**Background**

Many home load centers run out of spaces before they run out of capacity. Electricians need a quadplex plug-in breaker: four poles in one block, forming a 40 A two-pole breaker and a 30 A two-pole breaker in two one-inch spaces. Each breaker feeds its own 240 V circuit.

**Goals**

- Supply 120/240 V AC at 60 Hz, calibrated at 40 °C. Neighbouring bus stabs are on opposite phases.
- Interrupt 10 kA and pass UL 489, including 10,000 operations.
- A fault in either circuit opens both its poles, even with the handle held ON, and leaves the other circuit on.
- Up is ON; a tripped handle stands visibly between ON and OFF.
- Switching either circuit takes no more than 40 N.
- Lose no more than 20 W with both circuits at full load.
- Weigh no more than 450 g.

**Constraints**

- Volume is 300,000 a year.
- The body is 50.8 mm wide and 79.2 mm long.
- One 2.4 mm stab stands in the middle of each 25.4 mm space. Its slot runs 19.1 mm from the back and 10.9 mm from the line end.
- The panel rail takes a hook ending 70.6 mm from the line end, with a 2.0 mm notch starting 6.1 mm from the back.
- The dead front rests on a shoulder 60.5 to 61 mm from the back. Its opening takes a raised face of 50.8 by 56.3 mm that starts 7.1 mm from the line end.
- The panel door allows 85 mm from the back of the breaker to its handles at rest.
- Terminals take copper wire, 14 to 6 AWG at 30 A and 8 to 4 AWG at 40 A (5.9 mm across), tightened to 4 N m.
- The breaker works indoors in a closed panel. It is replaced whole, never repaired.

# The design

**Which pole goes where**

Four one-inch poles would need 101.6 mm. In 50.8 mm each pole gets 12.7 mm, and each stab feeds two poles. I number them 1 to 4: poles 1 and 2 share one phase, 3 and 4 the other.

That rules out the obvious pairing of neighbours, since 1 with 2 gives no 240 V. Pairing 1 with 3 and 2 with 4 works electrically, but the two handle ties would cross between poles 2 and 3. So the pairs nest: 2 with 3 inside, 1 with 4 outside. The 40 A pair goes outside, which keeps the two warmest poles apart.

**A box with 9.7 mm inside**

Each pole is its own box of a base and a cover. One block with four deep chambers would save rivets, but the mechanism could then not be laid in from the side. Side walls of 1.5 mm, 1.2 mm under shallow panels, leave 9.7 mm inside and put two walls between opposite phases.

A seam in the middle would split the handle's window between two mouldings. I put it 3.15 mm off the middle, so the 6.1 mm handle neck passes through the base alone and the cover only closes the window's side.

**Contacts that snap**

A lever carrying the contact directly is simpler, but it makes and breaks as slowly as the hand moves, and it cannot open while the handle is held. Instead the contact arm turns on the handle, and a spring pulls it toward a latched cradle. From ON to OFF the handle carries the arm's pivot 7.7 mm, across the spring's line, and the arm snaps over.

The spring has 15 coils of 0.8 mm wire, 5.2 mm outside: about 3.2 N/mm × (26.6 − 18.8) mm = 25 N at ON. It acts 4.3 mm from the arm's pivot and the contact lies 26 mm away, so the contact force is 25 × 4.3 / 26 = 4 N. The arm opens onto a ramp with the contacts more than 7 mm apart.

When the latch lets go, the cradle swings 23 degrees. After 16 degrees the spring's line passes the arm's pivot even with the handle still at ON, so holding the handle cannot keep the contacts closed. On its way a pin in the cradle strikes the arm and breaks a light weld.

**One latch for heat and for short circuits**

The cradle's tip bites 0.8 mm into the latch. A bimetal carries the load current, and its hook pulls the latch's tail after a 0.5 mm gap. The tail is about 40 mm from the latch pivot and the ledge 25.5 mm, so the hook must move 0.5 + 0.8 × 40 / 25.5 = 1.8 mm. With a flexivity of 38 × 10⁻⁶ per kelvin, a 1.5 mm strip with 37 mm free moves the hook about 0.02 mm per kelvin. It therefore trips some 80 to 90 K above the 40 °C of its calibration.

Both ratings use the same 6.4 × 1.5 mm strip, at 0.33 microohm metres for 40 A and 0.50 for 30 A. Over the 33 mm between joints that gives about 1.8 W and 1.5 W.

A steel yoke round the bimetal pulls the same latch directly on a short circuit, from an estimated 570 A.

**Tripping the partner, not the neighbour**

Could the handle tie trip the partner? A tripped handle stops 15.3 degrees from ON, where the partner's pivot is still about 1 mm short of its spring's line. That pole would stay closed. So each cradle strikes a cam, and the partner's cam pushes its own latch. The inner cams lock together by dogs. The outer cams sit on a 2.4 mm square steel bar that runs freely through 3.3 mm bores in the inner ones.

**A lane for the braid**

The moving arm needs a flexible lead to the bimetal. Two bare copper ropes per pole carry 8 A/mm² at 40 A (2 × 2.5 mm²) and 7.5 A/mm² at 30 A (2 × 2 mm²). They roll in a U with 44.5 mm free, in a 4.1 mm lane beside the cradle. The floor of the arc chamber shields them.

**Where the arc gas goes**

The arc burns in front of a slotted steel U. Gas passes through the slots into a duct along the back and leaves at the load end, away from the bare bus. A fibre barrier closes the opening between the two poles that share a jaw.

**Stab and wires**

Two jaws on one stab, one above the other, would each get less than half of the 10.9 mm slot and would double the pieces. One jaw therefore feeds two poles, with a tail to each. It carries 70 A through two leaves of 6.9 mm², or 5 A/mm² on average. In 1.2 mm CuCr1Zr, with a 1.4 mm throat on the 2.4 mm stab, it grips with an estimated 23 N.

At 4 N m an M6 screw presses with about 4 / (0.2 × 0.006) = 3.3 kN, so each wire gets a closed lug. In tinned aluminium the four weigh about 11 g; brass would take 35 g.

**Making 300,000 a year**

Bases and covers are compression moulded in BMC, which bears heat and arcs, and handles in phenolic, which bears heat. Everything inside the cases opens along the pull, with 0.5 degrees of draft on the cores. The trip cams are injection moulded in glass-filled PBT.

Ties, jaws, arms, cradles, latches, yokes, chutes and straps come off progressive dies, so each keeps one thickness. Cradles and latches are case-hardened for their edges. Contacts are pressed and sintered silver tin oxide. Lugs are sawn from a hollow extrusion. The calibration and wire screws are bought.

**Order of assembly**

1. Braze the contacts to arms and jaws. In a nest, join load strap, bimetal, hook, arm and braid, with the yoke slipped over the bimetal, while all is still metal and open to electrodes.
2. Add screws, lug, handle, cradle and main spring.
3. Lay the chute in the base, then this mechanism, latch, cam and latch spring. Close the cover.
4. Stack the poles with jaws, ties and bar between them. Set four rivets, calibrate now that the jaws can carry current, seal the screws and stick on the label.

**Check against the brief**

- **Body, stab slots, hook and dead front:** met, drawn to the given sizes: 4 × 12.7 = 50.8 mm by 79.2 mm, slots 19.1 by 10.9 mm, hook end at 70.6 mm with its notch 6.1 to 8.1 mm from the back, shoulder at 60.5 to 61 mm, and a raised face 56.3 mm long from 7.1 mm.
- **Depth:** met. The inner tie reaches about 77 mm from the back, against 85 mm allowed; the outer tie stays inside that as it hangs, but a finger can swing it further out.
- **Wires:** met. The lug leaves 6.4 × 6.5 mm above the strap for a 5.9 mm conductor, and on 14 AWG the screw keeps 5 mm of thread.
- **Terminal torque:** to be tested.
- **Handle positions:** met. ON is +18 degrees, tripped about +3 and OFF −17.
- **Mass:** about 0.36 kg summed over the pieces, against 450 g; to be confirmed by weighing.
- **Loss:** the bimetals take 6.7 W and the whole an estimated 14 W; to be tested.
- **Hand force:** an estimated 19 N a pair without friction; to be tested.
- **Common trip, also with the handle held ON, and the other circuit staying on:** to be tested. With all play taken up, the partner's ledge is estimated to move only 1.0 mm at worst, against a bite of 0.8 mm.
- **Overload calibration at 40 °C, insulation at 240 V, and the rest of UL 489 with the temperature rise in a closed panel:** to be tested.
- **10 kA:** not met on this estimate, and the main risk. If a fault lets through 0.4 million A²s, the 30 A strip heats by 0.4 × 10⁶ × 0.50 × 10⁻⁶ / (9.6 × 10⁻⁶)² / (3.9 × 10⁶) ≈ 560 K. From 40 °C that is about 600 °C, where a bimetal loses its calibration, and a later overload could then burn the wiring. I accepted a short, resistive strip to make room for the braid. Before release the arc chamber must let less through and both strips must stay within their maker's temperature limit, which may cost room for the braid and shift the trip point. Their calibration must be checked after the shot. The model still has the arc chamber and strips without these changes.
- **10,000 operations:** to be tested. The braid bends to about 3 mm radius and is not tied, since a tie would drag on the arm. The main spring's hooks see an estimated 1340 MPa; a wire grade must be named and its fatigue strength compared with that before release.
- **Volume:** to be confirmed. The processes suit it, but tool capacity has still to be planned.

design.py (build123d, millimetres) builds the pieces and their assembly, and ends with product, the parts list, where each made piece names the folder of its shop programs. Its other words: bodies: what moves as one, the first standing still; joins: how the copies of a body hold; joints: a tree, each at 0 in the pose drawn; stops: copies that meet at the end of a range; loops: pins that close a linkage; followers: pushed along until they touch; springs: their two ends; order: each copy with the way it comes from, and how far; show: about six seconds of the product at work; stands: false if it is held, hung or bolted down; mounted: what a wall, door or bench holds; part_of: the larger machine; yearly: how many are made in a year; spec: the ratings, loads, sizes and flows of such a product; aside: pushed off its place meanwhile; tools: tool points with their payload; harnesses: wires and cables with their ends, holds and runs, cut to length. Part 1 of 2:

FILE: design.py
"""Quadplex plug-in circuit breaker: four half-inch poles, 40-30-30-40 A, 120/240 V, 10 kA.

Pieces are drawn in a pole's side view: X from the back to the front, Y from the load end to the line end,
Z across the pole from its middle toward the cover.
"""
from math import copysign, cos, radians, sin, tan

from build123d import *


# Case
PITCH, LENGTH, SHOULDER, PANEL, FACE = 12.7, 79.2, 60.5, 63.5, 65.7
COVER, DRAFT = 3.2, 1.0
WALL, CORE_DRAFT = 1.5, 0.5
SIDE = PITCH / 2
SEAM, ROOM = SIDE - COVER, SIDE - WALL
INNER = ROOM - 0.2  # half width of what moves between the walls
PLAY, SNUG, LEAD_IN = 0.1, 0.06, 0.3
NOSE_HALF, CHANNEL_HALF = SIDE - 2, 4.1
STAB_DEPTH, STAB_Y = 19.1, LENGTH - 10.9  # slot for the bus stab of a one-inch plug-in load center (UL 67, UL 489)
HOOK_Y, HOOK_X, NOTCH, RELIEF = LENGTH - 70.6, 6.1, 2.0, 1.5  # hook for the rail of the same load center
LABEL_FACE, RAILS, STEP_Y = (15.8, 32.3), (46, 62.7), LENGTH - 7.1  # raised face for its dead front
JAW_POCKET = (71.7, 78)
RIVETS = [(55.1, 73.5), (21.8, 16.5), (6.6, 60.6), (61, 20.4)]
RIVET_D, RIVET_BORE, SINK_D, SINK = 3, 1.9, 6.2, 1.9
GRIP = 4 * PITCH - 2 * SINK
SPIGOT_D, SPIGOT = 5.9, 4.5  # rings of the cover that locate it, bear the rivets' clamp and keep live parts 7.5 from them
PILOT_PLAY = 0.2  # of the four spigots in their sockets and the four bosses in their sinks
LABEL = (43.4, 14.4, 0.1)

# Handle
PIVOT, POST_D = Vector(54.5, 54.1), 3
ON, TRIPPED, OFF, RESET = 18, 2.7, -17, -24
TIP_R, TIP_HALF, TAPER, NECK_HALF, DRUM_R = 21, 3, 5.5, SEAM - PLAY, 10.3
HEAD_R, HEAD_HALF, HOLE_R, HOLE_D = 14, 4.1, 17, 3.6
SOCKET, KNUCKLE_R = Vector(-12.4, 3.1), 1.3  # where the contact arm turns in the handle
HORN, HORN_SLOPE = Vector(-13, 10), -17  # where the handle lifts the cradle's reset tab
SLOT = [(3, 1.1), (-4, 1.2), (-4, 2.8), (-25, 3)]  # room for cradle and spring
TIE_T, TIE_R, TIE_HANG = 1.2, 0.8, 8.3
TIE_STEP, TIE_LIP, TIE_PLATE = (-4.1, -8.3), -25.2, 19.8
TAB_W, TAB_L = 3.35, 6.5  # the corners of a tie's tabs just fill the handles' holes, so that it cannot rack

# Toggle and contacts
CONTACT_AT, CONTACT = Vector(15.8, 58), (4.8, 3.8, 1.4)
ARM_T, ARM_R, ARM_EYE, ARM_OPEN = 1.2, 1.0, Vector(21.5, 56), 35
CRADLE_AT, CRADLE_T, CRADLE_R, CRADLE_EYE = Vector(28, 65), 1.2, 0.6, Vector(48, 58)
CRADLE_POST, TRIP, OVERTRAVEL = 3.4, -23, 8.5
KICKER, PIN_D, PIN_L, PIN_CHAMFER = Vector(35.6, 62.4), 2, 9, 0.2
MAIN_WIRE, MAIN_D, MAIN_COILS, MAIN_FREE = 0.8, 5.2, 15, 18.8
JAW_T, JAW_R, JAW_HALF, JAW_THROAT = 1.2, 1.0, 1.6, 1.4  # aged hard, it grips the 2.4 thick bus stab with 23 N
JAW_BACK, TAIL_W = 22.5, 7
BARRIER_T, BARRIER_FOOT = 3, (2, 3)
CHUTE_AT, CHUTE, CHUTE_PEG = Vector(13.2, 42.5), (9.5, 12.7, 0.8), Vector(0, 9.5)
RAMP_X, RAMP_L, RAMP_SLOPE = 23.2, 8.5, 20  # on the base's side the floor of the arc chamber rises under the open arm's heel
DUCT = (3.1, 5.7)  # exhaust duct along the back

LATCH_AT, LATCH_T, LATCH_SWING, LATCH_PEG = Vector(54, 33.8), 1.0, 6, 2
LATCH_TOP, LEDGE, BITE, LATCH_NECK, LATCH_WINDOW = LATCH_AT.Y + LATCH_T / 2, 28.5, 0.8, 2.9, (8.5, 3.6)
SPRING_X, SPRING_ROOF = 58.8, 36
LATCH_WIRE, LATCH_D, LATCH_COILS, LATCH_FREE, LATCH_FITTED = 0.4, 3.2, 7, 8.7, 7.2
CAM_AT, CAM_D, CAM_TURN, CAM_SWING = Vector(50.2, 38.1), 5.1, 8.3, 9
NOSE, NOSE_R, TOE, DOG, WEB = Vector(-9.3, -0.3), 1.3, LATCH_TOP + 0.15 - CAM_AT.Y, 1.5, 1.2
DOG_TAPER, DOG_ROOT = 7.5, 0.1  # a dog's root stands past the cam's middle, so that the tapered flanks of two cams meet
BAR, BAR_R, BAR_HALF = 2.4, 0.4, (3 * PITCH - WEB) / 2 - 0.2
BIMETAL_X, BIMETAL_Y, BIMETAL_ROOT, BIMETAL_BEND = (18.2, 60.5), 26.5, 55, 3.2
BIMETAL_W, BIMETAL_T = 6.4, 1.5  # strip of 0.50 (30 A) or 0.33 (40 A) microohm metres: it trips at 120 C, from 125 % of the rating
HOOK_T, HOOK_W, HOOK_FOOT, HOOK_GAP = 0.8, BIMETAL_W / 2, 12, 0.5  # the gap over the latch as calibrated
HOOK_AT = Vector(11.2, BIMETAL_Y + BIMETAL_T, -HOOK_W / 2)
YOKE_AT, YOKE_L, YOKE_T = Vector(33, 23.2), 22, 1.0  # pulls the latch from about 570 A
PEG_D, PEG_HOLE, PEG_UP = 2.2, 2.4, 4.5
STRAP_T, STRAP_W, STRAP_R, STRAP_Y, STRAP_FREE = 1.5, 6.2, 1.2, 20, 1.3  # its root is bent 1.3 degrees high, for the screw to pull down
ADJUST, ADJUST_D, ADJUST_L, COLLAR = Vector(47.2, 16.8), 2.5, 6, 1.1  # reached from the load end, also with 8 AWG clamped in the lug
LUG_AT, LUG, LUG_WINDOW, LUG_BACK = Vector(26, 9.1), (19, 10, 9.2), (8, 6.4), 3.5  # takes 14 to 4 AWG (UL 486) at 4 N m
STRAP_X, LUG_THREAD, WIRE_SCREW = LUG_AT.X + LUG_BACK + STRAP_T / 2, LUG[0] - LUG_BACK - LUG_WINDOW[0], 10

# Braid: it has a lane to itself beside the cover, from under the bimetal in a U to the ear of the contact arm
BRAID_ROPES, ROPE_MM2, BRAID_FREE, BRAID_LAP = 2, {30: 2, 40: 2.5}, 44.5, 4
LANE, WELL_Y, LIP_X = CRADLE_T / 2 + 0.15, 20.6, 21  # side of the lane, bottom of the well for the slack, end of the floor over it
GUIDE_X = {-1: 16.2, 1: LIP_X + 1}  # the cradle's guide ribs begin here; the cover's leaves the well free
BRAID_Z, BRAID_WAY = (LANE + ROOM) / 2, [(11.5, 26.5), (12.5, 36), (LIP_X, 38.8)]
BIMETAL_WELD = Vector(BIMETAL_X[0], BIMETAL_Y - 0.9, 1.8)
EAR_AT, EAR_SLOPE, EAR_HALF = Vector(33, 45.3), -12, 2.3


def turned(point, angle):
    return Vector(point).rotate(Axis.Z, angle)


def polar(radius, angle):
    return turned((radius, 0), angle)


KNUCKLE = PIVOT + turned(SOCKET, ON)
PAD_Y = CONTACT_AT.Y + CONTACT[2]
ROOF = PAD_Y + JAW_T + PLAY
HEEL_R = (CAM_AT + turned(NOSE, CAM_TURN) - CRADLE_AT).length - NOSE_R


def profile(points, radius=0):
    """A polygon with round corners: (x, y) or a point takes the common radius, (x, y, r) or (point, r) its own."""
    corners = [(p, radius) if isinstance(p, Vector) else p if isinstance(p[0], Vector)
               else (Vector(p[:2]), p[2] if len(p) > 2 else radius) for p in points]
    with BuildSketch() as sketch:
        with BuildLine():
            FilletPolyline(*[p for p, _ in corners], radius=[r for _, r in corners], close=True)
        make_face()
    return sketch.sketch


def box(x0, y0, x1, y1, radius=0):
    return profile([(x0, y0), (x1, y0), (x1, y1), (x0, y1)], radius)


def disc(centre, diameter):
    with BuildSketch() as sketch, Locations(Vector(centre)):
        Circle(diameter / 2)
    return sketch.sketch


def strip(points, thickness, radius):
    """The section of a bent strip about its middle line."""
    with BuildSketch() as sketch:
        with BuildLine():
            FilletPolyline(*points, radius=radius + thickness / 2)
        trace(line_width=thickness)
    return sketch.sketch


def both_sides(half):
    return half + [(x, -y, *r) for x, y, *r in reversed(half)]


def prism(shape, z0, z1, taper=0, mode=Mode.ADD):
    """Extrudes a sketch from z0 to z1, narrowing toward z1."""
    root = Plane((0, 0, z0), z_dir=(0, 0, z1 - z0))
    with BuildPart() as feature:
        extrude(Pos(0, 0, z0) * shape, abs(z1 - z0), dir=root.z_dir)
        if taper:
            draft(feature.faces().filter_by(Axis.Z, reverse=True), root, taper)
    add(feature.part, mode=mode)


def cut(shape, z0, z1, taper=0):
    prism(shape, z0, z1, taper, Mode.SUBTRACT)


def peg(at, diameter, z0, z1):
    """A round post with a lead-in at z1."""
    shoulder = z1 - copysign(LEAD_IN, z1 - z0)
    prism(disc(at, diameter), z0, shoulder)
    prism(disc(at, diameter), shoulder, z1, 45)


def lever_half(radius):
    return TIP_HALF + (TIP_R - radius) * tan(radians(TAPER))


def case_outline(top_corner):
    low, high = LABEL_FACE
    return profile([
        *top_corner, (SHOULDER, LENGTH, 1), (SHOULDER, STEP_Y), (PANEL, STEP_Y, 0.8), (PANEL, RAILS[1]), (FACE, RAILS[1], 0.8),
        (FACE, RAILS[0], 0.8), (PANEL, RAILS[0]), (PANEL, high), (FACE, high, 0.8), (FACE, low, 0.8), (SHOULDER + 0.5, low),
        (SHOULDER + 0.5, 8.8, 1.2), (55, 8.8, 1.2), (55, 0, 1.5), (11.2, 0, 1.5), (11.2, 7, 3), (HOOK_X + NOTCH, 12.9),
        (HOOK_X, 12.9), (HOOK_X, HOOK_Y, 1.2), (0, HOOK_Y, 1.2), (0, 21.5, 0.7), (RELIEF, 21.5), (RELIEF, 62.3), (0, 62.3, 0.7)], 0.3)


def shell(outline, side, bosses=False):
    """The outside of a case half, from the seam to the side at -1 (base) or +1 (cover)."""
    face = side * SIDE
    with BuildPart() as half:
        prism(outline, SEAM, face, DRAFT)
        chamfer(half.faces().sort_by(Axis.Z)[-(side > 0)].edges(), 0.3)
        for at in RIVETS:
            if bosses:  # they enter the sinks of the next pole, line it up and sheathe the rivets
                prism(disc(at, SINK_D - PILOT_PLAY), face, face + SINK - PLAY, 3)
            else:
                cut(disc(at, SINK_D), face, face - side * SINK, 3)
        cut(profile([(4.5, 7), (4.5, 14.2, 0.4), (7, 14.2, 0.4), (10.3, 7)]), face, side * (SIDE - 1.5))  # relief beside the hook
    return half.part


def jaw_pocket(side):
    """Room for a leaf of the line jaw in one side of the base's nose."""
    low, high = JAW_POCKET
    cut(box(2.5, low, STAB_DEPTH, high), side * NOSE_HALF, side * SEAM)
    cut(box(2.5, low, 10, high), side * SEAM, side * 1.2, 3)


def tail_way(top, play):
    # The way for the jaw's tails and contacts through the walls of the two poles that it feeds
    x0, x1 = CONTACT_AT.X - TAIL_W / 2 - PLAY - play, CONTACT_AT.X + TAIL_W / 2 + PLAY + play
    toe, step = x1 + BARRIER_FOOT[0], ROOF - 2 * PLAY + play
    sole = step - BARRIER_FOOT[1] - 2 * play
    return [(x0, top), (x0, sole), (toe, sole), (toe, step), (x1, step)], x1


def jaw_way():
    low, high, back = JAW_POCKET[0], JAW_POCKET[1] - 0.25, JAW_BACK + JAW_T + 0.2
    way, front = tail_way(high, PLAY)
    return profile([*way, (front, low), (back, low), (back, high)], 0.5)


def side_panels():
    """The shallow panels and rings of the right side, each with its depth."""
    beside_jaw = profile([(-1, 53.2), (26.5, 53.2, 3), (26.5, 64.8), (13, 64.8, 3), (13, STAB_Y + 1), (-1, STAB_Y + 1)])
    return [(box(33, 31, 55, 45.4, 3), 0.3), (box(13, 60, 26.5, LENGTH + 1), 0.1), (beside_jaw, 0.2), (beside_jaw & box(-2, 50, 17.7, LENGTH), 0.3),
            (profile([(10, -1), (62, -1), (62, LABEL_FACE[0]), (50.6, LABEL_FACE[0]), (50.6, 4.2), (10, 4.2)]), 0.3),
            (box(1.2, HOOK_Y - 1, 5, 14.2), 0.3), (disc(RIVETS[2], 8.2), 0.5), (disc(RIVETS[3], 8.2), 0.2),
            (profile([(53.1, 1), (53.5, 1), (53.5, 10.6), (54.6, 10.6), (54.6, 11), (52, 11), (52, 10.6), (53.1, 10.6)]), 0.5)]  # wire strip gauge


def air_gap(side):
    # A shallow panel in a face that lies against the next pole: it keeps one bimetal's heat from the other
    cut(profile([(4, 24), (46, 24), (46, 43), (59, 43), (59, 67), (49, 67), (49, 75.5), (26.5, 75.5), (26.5, 53), (4, 53)], 2), side * SIDE, side * (SIDE - 0.3))


def base_outside(left):
    with BuildPart() as base:
        add(shell(case_outline([(0, LENGTH, 1.2)]), -1))
        cut(box(-1, STAB_Y, STAB_DEPTH, LENGTH + 1), -SIDE, -NOSE_HALF)
        jaw_pocket(-1)
        cut(box(39, LENGTH - 0.45, 50, LENGTH + 1), -SIDE, SEAM, DRAFT)  # panel in the line end
        if left:
            cut(jaw_way(), -SIDE, 0.3 - SEAM, CORE_DRAFT)
            air_gap(-1)
        else:
            for panel, depth in side_panels():
                cut(panel, -SIDE, -SIDE + depth)
    return base.part


def cover_outside(kind):
    with BuildPart() as cover:
        add(shell(case_outline([(0, STAB_Y, 0.7), (STAB_DEPTH, STAB_Y), (STAB_DEPTH, LENGTH, 0.7)]), 1, bosses=kind != "left"))
        if kind != "left":
            air_gap(1)
        if kind == "right":
            cut(jaw_way(), SIDE, SEAM, CORE_DRAFT)
    return cover.part


def rooms():
    strap0, strap1 = STRAP_X - STRAP_T / 2 - SNUG, STRAP_X + STRAP_T / 2 + SNUG
    strap_low, strap_high = STRAP_Y - STRAP_T / 2 - SNUG, STRAP_Y + STRAP_T / 2 + SNUG
    lug0, lug1 = LUG_AT.X - 0.2, LUG_AT.X + LUG[0] + 0.2
    low, high = LUG_AT.Y - LUG[1] / 2 - 0.2, LUG_AT.Y + LUG[1] / 2 + 0.2
    shelf, floor, lintel = YOKE_AT.Y - PLAY, CHUTE_AT.Y - PLAY, CHUTE_AT.Y + CHUTE[1] + PLAY
    well0, well1 = DUCT[1] + 1.4, YOKE_AT.X - YOKE_L / 2
    root0, root1 = BIMETAL_Y - STRAP_T - SNUG, BIMETAL_Y + BIMETAL_T + 0.3
    head0, head1, seat = ADJUST.X - ADJUST_D - 0.4, ADJUST.X + ADJUST_D + 0.4, ADJUST.Y + WALL
    wire = (STRAP_X + STRAP_T / 2 + LUG_AT.X + LUG_BACK + LUG_WINDOW[0]) / 2
    mechanism = profile([
        (25.4, 76.3, 2), (40.7, 76.3), (40.7, 77.2), (50.6, 77.2, 1), (50.6, 69, 4), (61.8, 69, 1), (61.8, 43.3), (55.2, 43.3, 1), (55.2, SPRING_ROOF),
        (61.8, SPRING_ROOF), (61.8, 30), (58, 30), (58, root1), (BIMETAL_X[1] + 0.3, root1), (BIMETAL_X[1] + 0.3, root0), (56.3, root0), (56.3, 14.6, 1),
        (head1 + WALL, 14.6, 1), (head1 + WALL, seat), (head0 - WALL, seat), (head0 - WALL, high + WALL, 1), (35, high + WALL, 1),
        (35, strap_low), (strap1, strap_low, 1.5), (strap1, high), (lug1, high), (lug1, low), (lug0, low), (lug0, high),  # pocket of the lug
        (strap0, high), (strap0, strap_high, 1.5), (35, strap_high),  # the strap's knee is wedged in here, and takes the wire's pull
        (37, STRAP_Y + 1.2), (43, STRAP_Y + 1.2), (43, shelf),
        (well1, shelf), (well1, WELL_Y, 2), (well0, WELL_Y, 5), (well0, floor - WALL, 2),  # well of the braid
        (LIP_X, floor - WALL, 1.1), (LIP_X, floor), (DUCT[1], floor),  # the floor shields it from the arc, and ends in a round lip
        (DUCT[1], WELL_Y - WALL, 6.4), (17.2, WELL_Y - WALL, 1), (17.2, 11.8, 4),
        (lug0 - WALL, 11.8, 1), (lug0 - WALL, 1.7, 1), (16.4, 1.7),  # arc gas cools on this way
        (16.4, -1), (12.9, -1), (12.9, 8, 1), (9.2, 15.8, 1), (DUCT[0], 15.8, 1),  # and leaves at the load end, far from the bus
        (DUCT[0], lintel, 1), (11.5, lintel, 2), (11.5, ROOF), (24, ROOF), (24, 68, 1), (25.4, 70, 1)], 0.3)
    channel = profile([(head0, ADJUST.Y), (head1, ADJUST.Y), (head1, 13), (FACE, 13), (FACE, -1), (head0, -1)], 0.3)
    entry = box(wire - CHANNEL_HALF, -1, wire + CHANNEL_HALF, LUG_AT.Y)
    coring = profile([(11.5, ROOF + WALL), (22.4, ROOF + WALL), (22.4, STAB_Y - WALL), (WALL, STAB_Y - WALL), (WALL, 64.8), (11.5, 64.8)], 0.8)
    return (mechanism, ROOM), (coring, ROOM), (channel, CHANNEL_HALF), (entry, CHANNEL_HALF)


def narrow_rooms():
    # Seats of the latch spring and the calibration screw with their half width
    half, shank = LATCH_D / 2 + 0.2, ADJUST_D / 2 + 0.25
    return [(SPRING_X - half, SPRING_ROOF, SPRING_X + half, LATCH_TOP + LATCH_FITTED, half),
            (ADJUST.X - shank, ADJUST.Y, ADJUST.X + shank, ADJUST.Y + WALL, shank)]


def hollow_out(side):
    # Rooms, posts and bores that are alike in the base (-1) and the cover (+1)
    wall, beside_cradle = side * ROOM, side * LANE
    for room, half in rooms():
        cut(room, SEAM, side * half, CORE_DRAFT)
    peg(PIVOT, POST_D, wall, side * 1.8)
    prism(disc(CRADLE_AT, 6.2), wall, beside_cradle, DRAFT)
    prism(box(GUIDE_X[side], LATCH_TOP + 0.9, 35, LATCH_TOP + 2.4, 0.7), wall, beside_cradle, CORE_DRAFT)  # guides the cradle's tip into the latch's window
    prism(disc(LATCH_AT, 4.6), wall, side * (LATCH_NECK + 0.25))
    cut(disc(LATCH_AT, 2.1), side * LATCH_NECK, side * (SIDE - 1.25))
    cut(disc(LATCH_AT, 2.1 + 2 * LEAD_IN), side * (LATCH_NECK + 0.25), side * (LATCH_NECK + 0.65), 45)
    peg(YOKE_AT + (0, PEG_UP), PEG_D, wall, side * (INNER - YOKE_T))
    peg(CHUTE_AT + CHUTE_PEG, PEG_D, wall, side * (INNER - CHUTE[2]))
    for at in RIVETS:
        cut(disc(at, RIVET_D + 0.3), SEAM, side * (SIDE + SINK), CORE_DRAFT)


def tongue(play):
    return box(25 - play, LENGTH - 1.4 - play, 39 + play, LENGTH + 10 * play)


def ramp():
    # In the base the chamber's floor runs on: it stops the open arm, and its edge keeps the braid off the cradle
    root, floor = LIP_X - WALL, CHUTE_AT.Y - PLAY
    tip = Vector(RAMP_X, floor) + polar(RAMP_L, RAMP_SLOPE)
    return profile([(root, floor), (root, floor - WALL), (RAMP_X + 0.3, floor - WALL, 4),
                    (tip + polar(WALL, RAMP_SLOPE - 90), 0.6), (tip, 0.6), (RAMP_X, floor, 4)])


def make_base(left):
    """A left and a right pole share a line jaw: the left base and the right cover are open for it."""
    with BuildPart() as base:
        add(base_outside(left))
        prism(profile([(0, STAB_Y + PLAY), (STAB_DEPTH - PLAY, STAB_Y + PLAY), (STAB_DEPTH - PLAY, LENGTH), (0, LENGTH, 1.2)]), SEAM, NOSE_HALF, DRAFT)
        jaw_pocket(1)
        hollow_out(-1)
        if left:
            cut(jaw_way() & box(0, 0, 30, ROOF), SEAM, -SEAM, CORE_DRAFT)
        else:
            cut(jaw_way(), NOSE_HALF, SEAM - 0.3)
        top, bottom = [[PIVOT + turned((r, s * (lever_half(r) + 0.06)), a) for r in (5, 16)] for s, a in ((1, ON), (-1, RESET))]
        with BuildSketch(mode=Mode.PRIVATE) as window:  # its ends stop the handle
            Polygon(*bottom, *top[::-1], align=None)
            add(box(PANEL, RAILS[0] - 1, FACE + 1, RAILS[1] + 1))
            add(disc(PIVOT, 2 * DRUM_R + 0.7))
            add(box(PANEL - 2.5, 0, 80, LENGTH), mode=Mode.INTERSECT)
        cut(window.sketch, SEAM, -SEAM, CORE_DRAFT)
        for x0, y0, x1, y1, half in narrow_rooms():
            cut(box(x0, y0 - 0.5, x1, y1 + 0.5 * (y1 < 20)), SEAM, -half, CORE_DRAFT)
        cut(tongue(PLAY), SEAM, SEAM - 4.2, DRAFT)
        cut(disc(CAM_AT, CAM_D + 0.15), -ROOM, -SIDE)
        peg(CRADLE_AT, CRADLE_POST, -1, 2.4)  # the cradle's post
        prism(ramp(), -ROOM, LANE, CORE_DRAFT)
        fence = box(DUCT[1] + 0.5, LATCH_AT.Y - 2 * WALL, HOOK_AT.X - 1, LATCH_AT.Y - WALL, 0.7)
        prism(fence, -ROOM, LANE, CORE_DRAFT)  # keeps the braid from slipping behind the hook
        stop = [CRADLE_AT + turned((LEDGE - CRADLE_AT.X - 0.04, -r), TRIP) for r in (31, 25.5)]
        prism(profile([*stop, (13.5, stop[1].Y), (13.5, stop[0].Y)], 0.5), -ROOM, CRADLE_T / 2, CORE_DRAFT)  # stops the tripped cradle
        for at in (CAM_AT + (-4.3, 2.35), (24.5, LATCH_TOP + 1.22)):
            prism(disc(at, 2.4), -ROOM, -2)  # rests of the trip cam and the latch
        for at in RIVETS:
            cut(disc(at, SPIGOT_D + PILOT_PLAY), SEAM, SEAM - SPIGOT, CORE_DRAFT)
    return base.part


def make_cover(kind):
    # Left is the breaker's side; middle and right lie against the next pole. Its rim and its tongue close the base
    with BuildPart() as cover:
        add(cover_outside(kind))
        hollow_out(1)
        for x0, y0, x1, y1, half in narrow_rooms():
            prism(box(x0 + PLAY, y0 + PLAY, x1 - PLAY, y1 - PLAY), SEAM, half)
        prism(disc(CAM_AT, CAM_D + 2.6), ROOM, SEAM)
        cut(disc(CAM_AT, CAM_D + 0.15), SEAM, SIDE)
        cut(disc(CAM_AT, CAM_D + 0.15 + 2 * LEAD_IN), SEAM, SEAM + 0.4, 45)
        cut(disc(CRADLE_AT, CRADLE_POST + 0.2), 0, 2.7)
        prism(tongue(0), SEAM, SEAM - 4, DRAFT)
        fillet(cover.faces().sort_by(Axis.Z)[0].edges().sort_by(Axis.X)[0], 2)
        for at in RIVETS:
            prism(disc(at, SPIGOT_D) - disc(at, RIVET_D + 0.3), SEAM, SEAM - SPIGOT, CORE_DRAFT)
    return cover.part


def make_handle():
    with BuildSketch() as lever:
        Circle(DRUM_R)
        add(box(-20, -20, SLOT[0][0], 20), mode=Mode.SUBTRACT)
        add(profile(both_sides([(8, lever_half(8)), (HEAD_R + 1, lever_half(HEAD_R + 1))])))
    head = profile(both_sides([(HEAD_R, lever_half(HEAD_R)), (TIP_R, TIP_HALF, 0.4)]))
    with BuildSketch() as cheek:
        add(profile([(5.8, -4, 1), (5.8, 4, 1), (-7.6, 4.2, 2), (HORN + polar(1, HORN_SLOPE), 4), (HORN - polar(2.6, HORN_SLOPE), 0.8),
                     (SOCKET + polar(2.8, 108), 2), SOCKET, (SOCKET + polar(3, 277), 0.6), (-3, -4.4, 3)]))
        add(disc(SOCKET, 2 * KNUCKLE_R + 0.1), mode=Mode.SUBTRACT)
    with BuildPart() as handle:
        prism(lever.sketch, 0, NECK_HALF, CORE_DRAFT)
        prism(head, 0, HEAD_HALF, CORE_DRAFT)
        prism(cheek.sketch, 0, ROOM - PLAY, CORE_DRAFT)
        cut(disc((0, 0), POST_D + 0.15), 0, ROOM, -CORE_DRAFT)
        cut(disc((HOLE_R, 0), HOLE_D), 0, HEAD_HALF, -CORE_DRAFT)
        cut(disc((HOLE_R, 0), HOLE_D + 0.8), HEAD_HALF, HEAD_HALF - 0.5, 45)
        mirror(about=Plane.XY)
        add(handle_slot(), mode=Mode.SUBTRACT)
    return handle.part


def handle_slot():
    return extrude(Plane.XZ * profile(both_sides(SLOT)), 15, both=True, mode=Mode.PRIVATE)


def make_outer_tie():
    """Hangs by two tabs in the outer handles and passes below the inner pair."""
    inside, ear, knee, handle = 11.6, 17.8, 22.3, 1.5 * PITCH - HEAD_HALF - PLAY
    step, lip, top, tab = TIE_STEP, TIE_LIP, Vector(0, 4.3), TAB_W / 2
    ear_plane = Plane(top, x_dir=polar(1, 18), z_dir=polar(1, 108))
    with BuildPart() as tie:
        extrude(strip([(0.8, lip), (step[0], lip), step, (0, step[1]), top, top + polar(4.8, 18)], TIE_T, TIE_R), knee, both=True)
        front = profile(both_sides([(lip + 2.6, inside, 2), (8, inside), (8, ear), (3, ear), (3, handle), (tab, handle, 0.3), (tab, handle + TAB_L, 0.5),
                                    (-tab, handle + TAB_L, 0.5), (-tab, handle, 0.3), (-4.5, handle, 0.6), (-4.5, knee, 0.6), (-11.8, knee, 0.8),
                                    (-11.8, TIE_PLATE, 0.6), (lip + 3.2, TIE_PLATE, 0.6), (lip + 2.2, TIE_PLATE + 0.6, 0.6), (lip - 2, TIE_PLATE + 0.6)]))
        extrude(Plane.YZ * front, 10, both=True, mode=Mode.INTERSECT)
        for side in (-1, 1):
            extrude(ear_plane * box(-3, -side * handle, 1.8, -side * knee), 1.5, both=True, mode=Mode.SUBTRACT)
        ends = [e for e in tie.edges().filter_by(GeomType.LINE) if abs(e.length - TIE_T) < 1e-3]
        fillet([e for e in ends if e.center().X > 0.7 and e.center().Y < lip + 1], 2)
        fillet([e for e in ends if e.center().X > 4.3], 0.8)
    return tie.part


def make_inner_tie():
    """A web with a tab in each inner handle, and a bowed flange above and below them."""
    web, half, root, wide = PITCH / 2 - HEAD_HALF - PLAY, 4.2, TIE_R + TIE_T / 2, 8.3
    flange = profile([(root, wide, 0.3), (3.6, wide, 1), (6.2, 0, 20), (3.6, -wide, 1), (root, -wide, 0.3)])
    with BuildPart() as tie:
        extrude(strip([(2, half), (0, half), (0, -half), (2, -half)], TIE_T, TIE_R), web, both=True)
        extrude(Plane.YZ * box(-TAB_W / 2, -web - TAB_L, TAB_W / 2, web + TAB_L, 0.5), TIE_T / 2, both=True)
        for side in (-1, 1):
            extrude(Plane.XZ.offset(side * half) * flange, TIE_T / 2, both=True)
    return tie.part


def make_label():
    with BuildPart() as label:
        with BuildSketch():
            RectangleRounded(*LABEL[:2], 2)
        extrude(amount=LABEL[2])
    return label.part


def rivet_section(tail):
    r, bore = RIVET_D / 2, RIVET_BORE / 2
    end = [(r, -GRIP - tail), (bore, -GRIP - tail)] if tail else [(r, -GRIP), (2.4, -GRIP), (2.4, -GRIP - 1.1, 0.6), (bore, -GRIP - 1.1, 0.6)]
    return profile([(0, 1), (2.4, 1, 0.7), (2.4, 0), (r, 0), *end, (bore, -GRIP + 1), (0, -GRIP + 1.4)])


def make_rivet(tail=0):
    """As set, with its hollow end rolled over in a star; with a tail, as headed."""
    with BuildPart() as rivet:
        revolve(Plane.XZ * rivet_section(tail), Axis.Z)
        if not tail:
            with Locations((0, 0, -GRIP - 1)), PolarLocations(2.2, 6):
                Box(1.2, 0.35, 2, mode=Mode.SUBTRACT)
    return rivet.part


def make_jaw():
    # Grips the stab; a tail from each leaf carries the fixed contact of one pole
    mid, low, high = JAW_HALF + JAW_T / 2, JAW_POCKET[0] + 0.15, JAW_POCKET[1] - 0.4
    leaf = both_sides([(3, mid + 0.6), (5.6, (JAW_THROAT + JAW_T) / 2 - 0.1), (10, mid), (JAW_BACK + JAW_T / 2, mid)])
    bend = PAD_Y + JAW_T + JAW_R
    pad = strip([(mid, low), (mid, PAD_Y + JAW_T / 2), (SIDE + 2.6, PAD_Y + JAW_T / 2)], JAW_T, JAW_R) & box(0, 0, PITCH, bend)
    with BuildPart() as jaw:
        extrude(Plane.XZ.offset(-high) * strip(leaf, JAW_T, JAW_R), high - bend, dir=(0, -1, 0))
        for side in (-1, 1):
            cut(box(CONTACT_AT.X + side * TAIL_W / 2, 0, CONTACT_AT.X + side * 20, low, 0.6), -SIDE, SIDE)
        mirror(extrude(Plane.ZY.offset(-CONTACT_AT.X) * pad, TAIL_W / 2, both=True), Plane.XY)
    return jaw.part


def make_barrier():
    # Lies between the jaw's tails and shuts the two arc chambers off from each other and from the stab
    way, front = tail_way(STAB_Y, 0)
    with BuildPart() as barrier:
        extrude(profile([*way, (front, STAB_Y)], 0.5), BARRIER_T / 2, both=True)
    return barrier.part


def make_contact():
    with BuildPart() as contact:
        with BuildSketch():
            RectangleRounded(*CONTACT[:2], 0.6)
        extrude(amount=CONTACT[2])
        chamfer(contact.faces().sort_by(Axis.Z)[-1].edges(), 0.25)
    return contact.part


def u_section(half, height, thickness, radius):
    """Open toward +y, its outside on y = 0."""
    x, y = half - thickness / 2, thickness / 2
    return strip([(-x, height), (-x, y), (x, y), (x, height)], thickness, radius)


def make_arm():
    # A channel whose two legs straddle the spring and turn in the handle on round knuckles. One leg has the spur that the kicker pin
    # strikes on a trip, and the heel that lands on the ramp; the other has an ear that takes the braid below the spring's sweep
    top, flat = CONTACT_AT.Y - CONTACT[2], INNER - ARM_T - ARM_R
    bend, back, front, sole = top - ARM_T - ARM_R, 19.2, 23.5, 50.4
    face, shelf = KICKER.X - PIN_D / 2 - 0.3, KICKER.Y - 4.2
    neck = [KNUCKLE + turned(p, -12) for p in ((-2.6, -0.8), (0, -0.8), (0, 0.8), (-2.6, 0.8))]
    spur = [(face + 2.2, 55.4, 1), (face + 2.2, shelf, 0.6), (face, shelf, 0.9), (face, 61.3, 0.8), (face - 2, 61.3, 1), (29, bend - 0.2, 3)]
    pad = [EAR_AT + turned((x, -EAR_HALF), EAR_SLOPE) for x in (0, BRAID_LAP + 0.3)]
    heel = [(back, sole, 1.5), (35, sole, 3)]
    ear = [(back, sole, 3.8), (EAR_AT.X + 0.6, sole, 1.5), (pad[0], 0.6), (pad[1], 2)]
    with BuildPart() as arm:
        extrude(Plane((back, top, 0), x_dir=(0, 0, -1), z_dir=(-1, 0, 0)) * u_section(INNER, top - bend + 0.1, ARM_T, ARM_R), -(front - back))
        extrude(Plane.XZ.offset(-top) * box(CONTACT_AT.X - 2.8, -flat, back, flat), ARM_T)
        for side, foot, crest in ((-1, heel, spur), (1, ear, [])):
            leg = profile([(back, bend), *foot, (neck[0], 1), *neck[1:3], (neck[3], 1), *crest,
                           (front, bend - 0.2, 0.15), (front, bend)])
            prism(leg + disc(KNUCKLE, 2 * KNUCKLE_R), side * INNER, side * (INNER - ARM_T))
        extrude(Plane.XZ.offset(-top) * disc((ARM_EYE.X - 0.6, 0), 1.2), ARM_T, mode=Mode.SUBTRACT)
    return arm.part


def make_cradle():
    # The latch holds its tip, its heel turns the trip cam, the handle lifts its tab to reset it
    heel = [CRADLE_AT + polar(r, a) for r, a in ((HEEL_R, -38), (HEEL_R, -41.5), (HEEL_R, -45), (HEEL_R - 1.5, -56), (HEEL_R - 1.8, -72))]
    tip, eye, slope = LATCH_TOP - BITE, CRADLE_EYE.X - 1.4, OFF + HORN_SLOPE
    edge = PIVOT + turned(HORN, OFF) + polar(CRADLE_R, slope - 90)
    tab = strip([(-0.5, 0), (CRADLE_R + CRADLE_T / 2, 0), (CRADLE_R + CRADLE_T / 2, INNER)], CRADLE_T, CRADLE_R)
    with BuildPart() as cradle:
        with BuildSketch():
            add(profile([CRADLE_AT + (0, 3.5), (edge - polar(5.5, slope), 4), (edge + polar(9, slope), 5), heel[0], heel[2], (heel[3], 6), (heel[4], 3),
                         (LEDGE + 1.8, tip, 0.8), (LEDGE, tip, 0.2), (LEDGE, 38.2, 1), (33.5, 40.5, 3), (eye + 1.2, 51, 4), (eye + 1.2, 54.5, 2),
                         (eye, 57, 2), (eye, 61.5, 0.8), (KICKER + (2.5, -0.9), 2), (KICKER + (0, -2.5), 2), (KICKER + (-3.5, -0.6), 2),
                         CRADLE_AT - (0, 3.5)]))
            with BuildLine():
                ThreePointArc(*heel[:3])
                Line(heel[2], heel[0])
            make_face()
            with Locations(CRADLE_AT):
                Circle(3.5)
        extrude(amount=CRADLE_T / 2, both=True)
        extrude(Plane(edge + polar(1.6, slope), x_dir=polar(1, slope + 90), z_dir=polar(-1, slope)) * tab, 4)
        for at, diameter in ((CRADLE_AT, CRADLE_POST + 0.2), (CRADLE_EYE + (0.8, 0), 1.6), (KICKER, PIN_D - 0.02)):
            with Locations(at):
                Hole(diameter / 2)
    return cradle.part


def make_pin():
    # Knurled into the cradle: on a trip it hammers the arm open, and toward OFF it pries it open if the contacts stick
    with BuildPart() as pin:
        Cylinder(PIN_D / 2, PIN_L)
        chamfer(pin.edges().filter_by(GeomType.CIRCLE), PIN_CHAMFER)
    return pin.part


def make_spring(outer, wire, length):
    with BuildPart() as spring:
        with BuildSketch():
            Circle(outer / 2)
            Circle(outer / 2 - wire, mode=Mode.SUBTRACT)
        extrude(amount=length)
    return spring.part


def make_latch():
    # The armature, flat, about its two ears; the back edge of its window holds the cradle. Its tail lies to one side, clear of the braid
    ear, seat, ledge = SIDE - 1.45, SPRING_X - LATCH_AT.X, LEDGE - LATCH_AT.X
    tail = [(-32, 0, 2), (-41.2, 0), (-41.2, HOOK_W)]
    with BuildPart() as latch:
        with BuildSketch():
            add(profile(tail + both_sides([(-32, INNER), (-9.5, INNER), (-7.5, LATCH_NECK), (-0.8, LATCH_NECK, 0.3),
                                           (-0.8, ear, 0.3), (0.8, ear, 0.3), (0.8, LATCH_NECK, 0.3), (seat + 2.4, LATCH_NECK)]), 0.5))
            add(box(ledge, -LATCH_WINDOW[1] / 2, ledge + LATCH_WINDOW[0], LATCH_WINDOW[1] / 2, 0.3), mode=Mode.SUBTRACT)
        extrude(amount=LATCH_T / 2, both=True)
        prism(disc((seat, 0), LATCH_PEG), LATCH_T / 2, LATCH_T)  # half-sheared peg for the spring
        cut(disc((seat, 0), LATCH_PEG), -LATCH_T / 2, 0)
    return latch.part


def make_cam(outer):
    """The falling cradle presses its nose, and its toe presses the latch clear of the cradle's tip. Outer cams
    sit on the bar; inner ones turn round it and lock into each other by two tapered dogs."""
    with BuildSketch() as finger:
        add(profile([(0, 1.2), NOSE + (0, NOSE_R), NOSE - (NOSE_R, 0), (NOSE.X - 1, TOE, 0.6), (NOSE.X + 0.9, TOE, 0.6), (-6.4, -1.5, 1), (0, -1.5)]))
        add(disc(NOSE, 2 * NOSE_R))
        Circle(CAM_D / 2)
    with BuildSketch() as socket:  # eight crush ribs take the play out of the bar
        RectangleRounded(BAR + 0.1, BAR + 0.1, 0.3)
        with PolarLocations(BAR / 2 + 0.26, 4), GridLocations(0, 1.1, 1, 2):
            Circle(0.3, mode=Mode.SUBTRACT)
    journal, short = disc((0, 0), CAM_D - 0.1), SIDE - DOG - 0.1
    with BuildPart() as cam:
        prism(finger.sketch, 0, SEAM - 0.2, CORE_DRAFT)
        prism(finger.sketch, 0, -INNER, CORE_DRAFT)
        prism(journal, -SIDE + 0.05, short)
        if outer:
            for side in (-1, 1):
                cut(socket.sketch, side * WEB / 2, side * SIDE)
            for side, mouth in ((-1, SIDE), (1, short)):  # lead-in for the bar
                cut(box(-1.4, -1.4, 1.4, 1.4, 0.5), side * mouth, side * (mouth - 1), 16)
        else:
            for turn, side, start in ((0, -1, SIDE - 0.05), (90, 1, short), (180, -1, SIDE - 0.05), (270, 1, short)):
                prism(journal & (Rot(0, 0, turn) * box(-DOG_ROOT, -DOG_ROOT, 3, 3)), side * start, side * (start + DOG + 0.05), DOG_TAPER)
            Hole(1.65)
    return cam.part


def make_bar():
    with BuildPart() as bar:
        with BuildSketch():
            RectangleRounded(BAR, BAR, BAR_R)
        extrude(amount=BAR_HALF, both=True)
    return bar.part


def make_bimetal(amps):
    # A notch in one edge of its root tells the rating, and lets it lie in the welding nest only with its active side up
    length = BIMETAL_X[1] - BIMETAL_X[0]
    with BuildPart() as bimetal:
        with BuildSketch():
            add(box(0, -BIMETAL_W / 2, length, BIMETAL_W / 2, 0.8))
            add(disc((length - {30: 2.5, 40: 4}[amps], BIMETAL_W / 2 + 0.5), 2.6), mode=Mode.SUBTRACT)
        extrude(amount=BIMETAL_T)
    return bimetal.part


def make_hook():
    # Welded by its long foot beside the braid, so that it carries no current; its lip lies over the latch's tail
    mid, lip = HOOK_T / 2, LATCH_TOP + HOOK_GAP - HOOK_AT.Y + HOOK_T / 2
    with BuildPart() as hook:
        extrude(strip([(HOOK_FOOT, mid), (mid, mid), (mid, lip), (4.2, lip)], HOOK_T, HOOK_T), HOOK_W / 2, both=True)
    return hook.part


def make_yoke():
    # Its legs end where the pulled latch lies on them
    swept = Location(LATCH_AT - YOKE_AT, LATCH_SWING) * box(-40, -LATCH_T / 2 - 0.02, 0, 10)
    with BuildPart() as yoke:
        extrude(Plane.ZY * u_section(INNER, LATCH_AT.Y - YOKE_AT.Y, YOKE_T, 0.5), YOKE_L / 2, both=True)
        cut(swept, -SIDE, SIDE)
        with Locations((0, PEG_UP)):
            Hole(PEG_HOLE / 2)
    return yoke.part


def make_chute():
    # A steel U round the arc, with three slots toward the duct. Its cheeks are cut back to leave about 8 of air across the open pole
    depth, height, t = CHUTE
    with BuildPart() as chute:
        extrude(Plane((-depth / 2, 0, 0), x_dir=(0, 0, 1), z_dir=(0, 1, 0)) * u_section(INNER, depth, t, 0.5), height)
        cut(profile([(-1.4, -1), (-1.4, 5, 1), (depth / 2 + 1, 10.6), (depth / 2 + 1, -1)]), -SIDE, SIDE)
        with Locations(CHUTE_PEG):
            Hole(PEG_HOLE / 2)
        with BuildSketch(Plane.ZY.offset(depth / 2)), Locations((0, height / 2)), GridLocations(0, 3.7, 1, 3):
            SlotOverall(3.3, 2.1)
        extrude(amount=-t, mode=Mode.SUBTRACT)
    return chute.part


def make_strap():
    # From the lug to the bimetal's root; the calibration screw bends it
    root = BIMETAL_Y - STRAP_T / 2
    path = [(STRAP_X, LUG_AT.Y - LUG[1] / 2), (STRAP_X, STRAP_Y), (53, STRAP_Y), (53, root), (BIMETAL_X[1], root)]
    with BuildPart() as strap:
        extrude(strip(path, STRAP_T, STRAP_R), STRAP_W / 2, both=True)
        with Locations(Pos(ADJUST.X, STRAP_Y) * Rot(90, 0, 0)):
            Cylinder(3.8, STRAP_T)
            Cylinder((ADJUST_D + STRAP_T) / 2, STRAP_T / 2 + COLLAR, align=(Align.CENTER, Align.CENTER, Align.MAX))
            Hole(ADJUST_D / 2)  # M2.5 in a drawn collar
    return strap.part


def lug_section():
    return box(0, -LUG[2] / 2, LUG[0], LUG[2] / 2, 0.5) - box(LUG_BACK, -LUG_WINDOW[1] / 2, LUG_BACK + LUG_WINDOW[0], LUG_WINDOW[1] / 2)


def make_lug():
    section = lug_section()
    with BuildPart() as lug:
        extrude(section, LUG[1] / 2, both=True)
        with Locations(Pos(LUG[0], 0, 0) * Rot(0, 90, 0)):
            Hole(3, LUG_THREAD + 1)  # M6
    return lug.part


def make_wire_screw():
    with BuildPart() as screw:
        Cylinder(3, WIRE_SCREW, align=(Align.CENTER, Align.CENTER, Align.MAX))
        chamfer(screw.edges().sort_by(Axis.Z)[0], 0.6)
        with BuildSketch():
            RegularPolygon(1.5, 6, major_radius=False)
        extrude(amount=-3.9, mode=Mode.SUBTRACT)
    return screw.part


def make_calibration_screw():
    with BuildPart() as screw:
        Cylinder(ADJUST_D, 2.1, align=(Align.CENTER, Align.CENTER, Align.MIN))
        fillet(screw.edges().sort_by(Axis.Z)[-1], 1.1)
        Cylinder(ADJUST_D / 2, ADJUST_L, align=(Align.CENTER, Align.CENTER, Align.MAX))
        with Locations((0, 0, 2.1)):
            for turn in (0, 90):
                Box(2.6, 0.6, 2.6, rotation=(0, 0, turn), mode=Mode.SUBTRACT)
    return screw.part


POLES, LEFT, RIGHT, OUTER, INSIDE = (1, 2, 3, 4), (1, 3), (2, 4), (1, 4), (2, 3)
THROW = {n: OFF if n in OUTER else ON for n in POLES}
SWING = {n: ARM_OPEN if n in OUTER else 0 for n in POLES}
FLAT = Rot(-90, 0, 0)  # lays a flat piece across the pole, its top toward the line end


def place(pole, at=(0, 0), angle=0):
    return Plane(((pole - 2.5) * PITCH, 0, 0), x_dir=(0, -1, 0), z_dir=(-1, 0, 0)).location * Location(Vector(at), angle)


def point(pole, at=(0, 0), across=0):
    return [round(v, 3) for v in place(pole, Vector(at) + (0, 0, across)).position]


def knuckle(pole):
    return PIVOT + turned(SOCKET, THROW[pole])


def on_arm(pole, at):
    return knuckle(pole) + turned(Vector(at) - KNUCKLE, SWING[pole])


def hole(pole):
    return PIVOT + polar(HOLE_R, THROW[pole])


def spring_line(pole):
    return CRADLE_EYE - on_arm(pole, ARM_EYE)


def spring_place(pole):
    return place(pole) * Plane(on_arm(pole, ARM_EYE), z_dir=spring_line(pole)).location

if __name__ == "__main__":
    handle, arm, cradle, pin, latch, contact = make_handle(), make_arm(), make_cradle(), make_pin(), make_latch(), make_contact()
    left_base, right_base, right_cover, barrier = make_base(True), make_base(False), make_cover("right"), make_barrier()
    rivet, jaw, hook, yoke, chute, strap, lug = make_rivet(), make_jaw(), make_hook(), make_yoke(), make_chute(), make_strap(), make_lug()
    outer_cam, inner_cam, light_bimetal, heavy_bimetal = make_cam(True), make_cam(False), make_bimetal(30), make_bimetal(40)
    outer_spring, inner_spring = [make_spring(MAIN_D, MAIN_WIRE, spring_line(n).length) for n in (1, 2)]
    latch_spring, wire_screw, calibration_screw = make_spring(LATCH_D, LATCH_WIRE, LATCH_FITTED), make_wire_screw(), make_calibration_screw()
    assembly = Compound(children=[
        *[place(n) * left_base for n in LEFT],  # Left base
        *[place(n) * right_base for n in RIGHT],  # Right base
        place(1) * make_cover("left"),  # Left cover-1
        place(3) * make_cover("middle"),  # Middle cover-1
        *[place(n) * right_cover for n in RIGHT],  # Right cover
        *[place(2.5, at) * Rot(180 * (k > 1), 0, 0) * Pos(0, 0, GRIP / 2) * rivet for k, at in enumerate(RIVETS)],  # Rivet
        Pos(0, -FACE, sum(LABEL_FACE) / 2 + 0.4) * Rot(90, 0, 0) * make_label(),  # Label-1
        *[place(n, PIVOT, THROW[n]) * handle for n in POLES],  # Handle
        place(2.5, hole(1), TIE_HANG) * make_outer_tie(),  # Outer tie-1
        place(2.5, hole(2), ON) * make_inner_tie(),  # Inner tie-1
        *[place(n + 0.5) * jaw for n in LEFT],  # Line jaw
        *[place(n + 0.5) * barrier for n in LEFT],  # Arc barrier
        *[place(n, on_arm(n, CONTACT_AT - (0, CONTACT[2])), SWING[n]) * FLAT * contact for n in POLES],  # Contact
        *[place(n, (CONTACT_AT.X, PAD_Y), 180) * FLAT * contact for n in POLES],  # Contact
        *[place(n, on_arm(n, (0, 0)), SWING[n]) * arm for n in POLES],  # Contact arm
        *[place(n) * cradle for n in POLES],  # Cradle
        *[place(n, KICKER) * pin for n in POLES],  # Kicker pin
        *[spring_place(n) * outer_spring for n in OUTER],  # Outer main spring
        *[spring_place(n) * inner_spring for n in INSIDE],  # Inner main spring
        *[place(n, CHUTE_AT) * chute for n in POLES],  # Arc chute
        *[place(n, LATCH_AT) * FLAT * latch for n in POLES],  # Latch
        *[place(n, (SPRING_X, LATCH_TOP)) * FLAT * latch_spring for n in POLES],  # Latch spring
        *[place(n, YOKE_AT) * yoke for n in POLES],  # Magnet yoke
        *[place(n, (BIMETAL_X[0], BIMETAL_Y)) * FLAT * heavy_bimetal for n in OUTER],  # Bimetal 40 A
        *[place(n, (BIMETAL_X[0], BIMETAL_Y)) * FLAT * light_bimetal for n in INSIDE],  # Bimetal 30 A
        *[place(n, HOOK_AT) * hook for n in POLES],  # Bimetal hook
        *[place(n) * strap for n in POLES],  # Load strap
        *[place(n, ADJUST, 180) * FLAT * calibration_screw for n in POLES],  # Calibration screw
        *[place(n, LUG_AT) * FLAT * lug for n in POLES],  # Lug
        *[place(n, LUG_AT + (LUG_BACK + LUG_WINDOW[0] + WIRE_SCREW, 0), -90) * FLAT * wire_screw for n in POLES],  # Wire screw
        *[place(n, CAM_AT) * outer_cam for n in OUTER],  # Outer trip cam
        *[place(n, CAM_AT) * inner_cam for n in INSIDE],  # Inner trip cam
        place(2.5, CAM_AT) * make_bar(),  # Trip bar-1
    ])

# How it goes together and moves
ACROSS, UP, DOWN, FRONT, BACK = [-1, 0, 0], [0, 0, 1], [0, 0, -1], [0, -1, 0], [0, 1, 0]
PAIR = {n: "outer" if n in OUTER else "inner" for n in POLES}
HANDLE = {1: "outer", 2: "inner", 3: "handle 3", 4: "handle 4"}
BASE = {n: f"{'Left' if n in LEFT else 'Right'} base-{(n + 1) // 2}" for n in POLES}
LID = {1: "Left cover-1", 2: "Right cover-1", 3: "Middle cover-1", 4: "Right cover-2"}
CAM, SPRING = [{n: f"{PAIR[n].title()} {piece}-{1 + (n > 2)}" for n in POLES} for piece in ("trip cam", "main spring")]
AMPS = {n: 40 if n in OUTER else 30 for n in POLES}
BIMETAL = {n: f"Bimetal {AMPS[n]} A-{1 + (n > 2)}" for n in POLES}


def made(name, material, finish, **more):
    return {name: {"folder": name.lower().replace(" ", "_"), "material": material, "finish": finish, **more}}


def hinge(name, on, pole, at, limits, **more):
    return {"name": name, "type": "hinge", "on": on, "moves": name, "at": point(pole, at), "axis": ACROSS, "range": limits, **more}


def put(copy, way=ACROSS, travel=20):
    return {"put": [copy], "from": way, "travel": travel}


def heading(pole, angle):
    return [round(v, 4) for v in place(pole, angle=angle).x_axis.direction]


def braid(n):
    # Two ropes of bare 0.05 copper strands, which bend more easily than one. Their ends are welded into one flat as they are cut, then
    # lap welded between electrodes. The U rolls as the arm swings; nothing ties it, so it holds back neither arm nor bimetal
    rope = f"{ROPE_MM2[AMPS[n]]} mm2 bare braid, flex, thin strands, 125 C, copper-orange"
    return {
        "name": f"Braid {n}", "after": f"@arm {n}",
        "ends": {"arm": {"on": f"Contact arm-{n}", "by": "weld", "at": point(n, on_arm(n, EAR_AT), BRAID_Z), "out": heading(n, 180 + EAR_SLOPE + SWING[n])},
                 "bimetal": {"on": BIMETAL[n], "by": "weld", "at": point(n, BIMETAL_WELD), "out": BACK}},
        "runs": [["bimetal", BRAID_FREE, *[point(n, at, BRAID_Z) for at in BRAID_WAY], "arm"]],
        "wires": BRAID_ROPES * [[f"L{(n + 1) // 2} pole {n}", "arm.1", "bimetal.1", rope, AMPS[n] / BRAID_ROPES]]}


def pole_steps(n):
    pressed_down = {"at": point(n, LATCH_AT), "axis": ACROSS, "angle": LATCH_SWING / 2}
    return [
        {"group": f"arm {n}", "steps": [{"put": [f"Contact arm-{n}"]}, put(f"Contact-{n}", UP)]},
        {"group": f"cradle {n}", "steps": [{"put": [f"Cradle-{n}"]}, put(f"Kicker pin-{n}")]},
        {"group": f"mechanism {n}", "steps": [
            {"put": [f"Load strap-{n}"]}, put(BIMETAL[n], UP), put(f"Bimetal hook-{n}", UP), put(f"Magnet yoke-{n}", BACK, 42), put(f"@arm {n}"),
            put(f"Calibration screw-{n}", DOWN), put(f"Lug-{n}", DOWN), put(f"Wire screw-{n}", FRONT),
            put(f"Handle-{n}", heading(n, THROW[n] + 15)), put(f"@cradle {n}", UP, 40), put(SPRING[n], DOWN) | {"in_place": "threaded"}]},
        {"group": f"pole {n}", "steps": [
            {"put": [BASE[n]]}, put(f"Arc chute-{n}"), put(f"@mechanism {n}"), put(f"Latch-{n}") | {"turn": pressed_down},
            put(CAM[n]), put(f"Latch spring-{n}"), put(LID[n])]}]


def jaw_steps(n):
    return [{"group": f"jaw {n}", "steps": [
        {"put": [f"Line jaw-{n}"]}, {"put": [f"Contact-{2 * n + 3}", f"Contact-{2 * n + 4}"], "from": DOWN, "travel": 10}, put(f"Arc barrier-{n}", DOWN)]}]


product = {
    "name": "Quadplex plug-in circuit breaker, 40 A and 30 A",
    "yearly": 300000,
    "part_of": "load center",
    "stands": False, "mounted": list(BASE.values()),  # the panel holds the hooks of the bases and, by its stabs, the jaws
    "pieces": {
        **made("Left base", "BMC", "#262528 plastic"), **made("Right base", "BMC", "#262528 plastic"),
        **made("Left cover", "BMC", "#262528 plastic"), **made("Middle cover", "BMC", "#262528 plastic"),
        **made("Right cover", "BMC", "#262528 plastic"),
        **made("Rivet", "cold-heading steel C10C", "zinc steel", set=True),
        **made("Label", "polyester film", "#dedde2 plastic"),
        **made("Handle", "bakelite", "#18181b plastic"),
        **made("Outer tie", "steel DC01", "blackened steel"), **made("Inner tie", "steel DC01", "blackened steel"),
        **made("Line jaw", "copper CuCr1Zr", "tin"), **made("Arc barrier", "vulcanised fibre", "#8a8d8f plastic"),
        **made("Contact", "silver contact AgSnO2", "silver"),
        **made("Contact arm", "copper CuCr1Zr", "copper"),
        **made("Cradle", "steel DC01", "blackened steel"),
        **made("Kicker pin", "bolt steel 23MnB4", "zinc steel"),
        **made("Outer main spring", "spring steel", "steel"), **made("Inner main spring", "spring steel", "steel"),
        **made("Arc chute", "steel DC01", "zinc steel"),
        **made("Latch", "steel DC01", "zinc steel"),
        **made("Latch spring", "stainless steel 304", "stainless steel"),
        **made("Magnet yoke", "steel DC01", "zinc steel"),
        **made("Bimetal 40 A", "bimetal strip steel", "steel"), **made("Bimetal 30 A", "bimetal strip steel", "steel"),
        **made("Bimetal hook", "stainless steel 304", "stainless steel"),
        **made("Load strap", "copper CuCr1Zr", "tin"),
        **made("Lug", "aluminium 6061-T6", "tin"),
        **made("Outer trip cam", "PBT-GF30 V0", "#18181b plastic"), **made("Inner trip cam", "PBT-GF30 V0", "#18181b plastic"),
        **made("Trip bar", "stainless steel 304", "stainless steel"),
        "Calibration screw": {"bought": f"ISO7045 M{ADJUST_D}x{ADJUST_L}"},
        "Wire screw": {"bought": f"ISO4026 M6x{WIRE_SCREW}", "finish": "zinc steel"},
    },
    "bodies": {
        "case": [BASE[4]],
        "outer": ["Handle-1"], "tie": ["Outer tie-1"], "handle 4": ["Handle-4"],
        "inner": ["Handle-2", "Inner tie-1"], "handle 3": ["Handle-3"],
        "outer trip": [CAM[1], CAM[4], "Trip bar-1"], "inner trip": [CAM[2], CAM[3]],
        **{f"arm {n}": [f"Contact arm-{n}", f"Contact-{n}"] for n in POLES},
        **{f"cradle {n}": [f"Cradle-{n}", f"Kicker pin-{n}"] for n in POLES},
        **{f"latch {n}": [f"Latch-{n}"] for n in POLES},
        **{f"bimetal {n}": [BIMETAL[n], f"Bimetal hook-{n}"] for n in POLES},
        **{f"wire screw {n}": [f"Wire screw-{n}"] for n in POLES},
    },
    "joins": [
        *[[f"Rivet-{k}", BASE[4] if k < 3 else LID[1], "stake"] for k in POLES],
        ["Label-1", BASE[2], "glue"],  # it sticks to all four poles
        *[[f"Calibration screw-{n}", BASE[n], "glue"] for n in POLES],  # sealed once it is set
        *[[f"Kicker pin-{n}", f"Cradle-{n}", "press"] for n in POLES],
        *[["Trip bar-1", CAM[n], "press"] for n in OUTER],
        *[[f"Bimetal hook-{n}", BIMETAL[n], "weld"] for n in POLES],  # spot welded
        *[[a, b, "solder"] for n in POLES for a, b in (  # silver brazed between electrodes
            (f"Contact-{n}", f"Contact arm-{n}"), (f"Contact-{n + 4}", f"Line jaw-{(n + 1) // 2}"), (BIMETAL[n], f"Load strap-{n}"))],
    ],
    "joints": [
        *[hinge(HANDLE[n], "case", n, PIVOT, [RESET - THROW[n], ON - THROW[n]]) for n in POLES],
        hinge("tie", "outer", 2.5, hole(1), [OFF - ON - TIE_HANG - 1, 14], after={"outer": ON - OFF}, holds_by="hand"),
        *[hinge(f"{pair} trip", "case", 2.5, CAM_AT, [0, CAM_SWING]) for pair in ("inner", "outer")],
        *[hinge(f"bimetal {n}", "case", n, (BIMETAL_ROOT, BIMETAL_Y), [0, BIMETAL_BEND], flexes=BIMETAL[n], holds_by="load") for n in POLES],
        *[hinge(f"latch {n}", "case", n, LATCH_AT, [0, LATCH_SWING]) for n in POLES],
        *[hinge(f"cradle {n}", "case", n, CRADLE_AT, [TRIP, OVERTRAVEL]) for n in POLES],
        *[hinge(f"arm {n}", HANDLE[n], n, knuckle(n), [a - SWING[n] + THROW[n] - ON for a in (0, ARM_OPEN + ON - RESET + 3)]) for n in POLES],
        *[hinge(f"wire screw {n}", "case", n, LUG_AT, [-360 * LUG_THREAD, 360 * (LUG_WINDOW[0] - STRAP_T)],
                type="screw", axis=BACK, pitch=1, comes_out=True) for n in POLES],
    ],
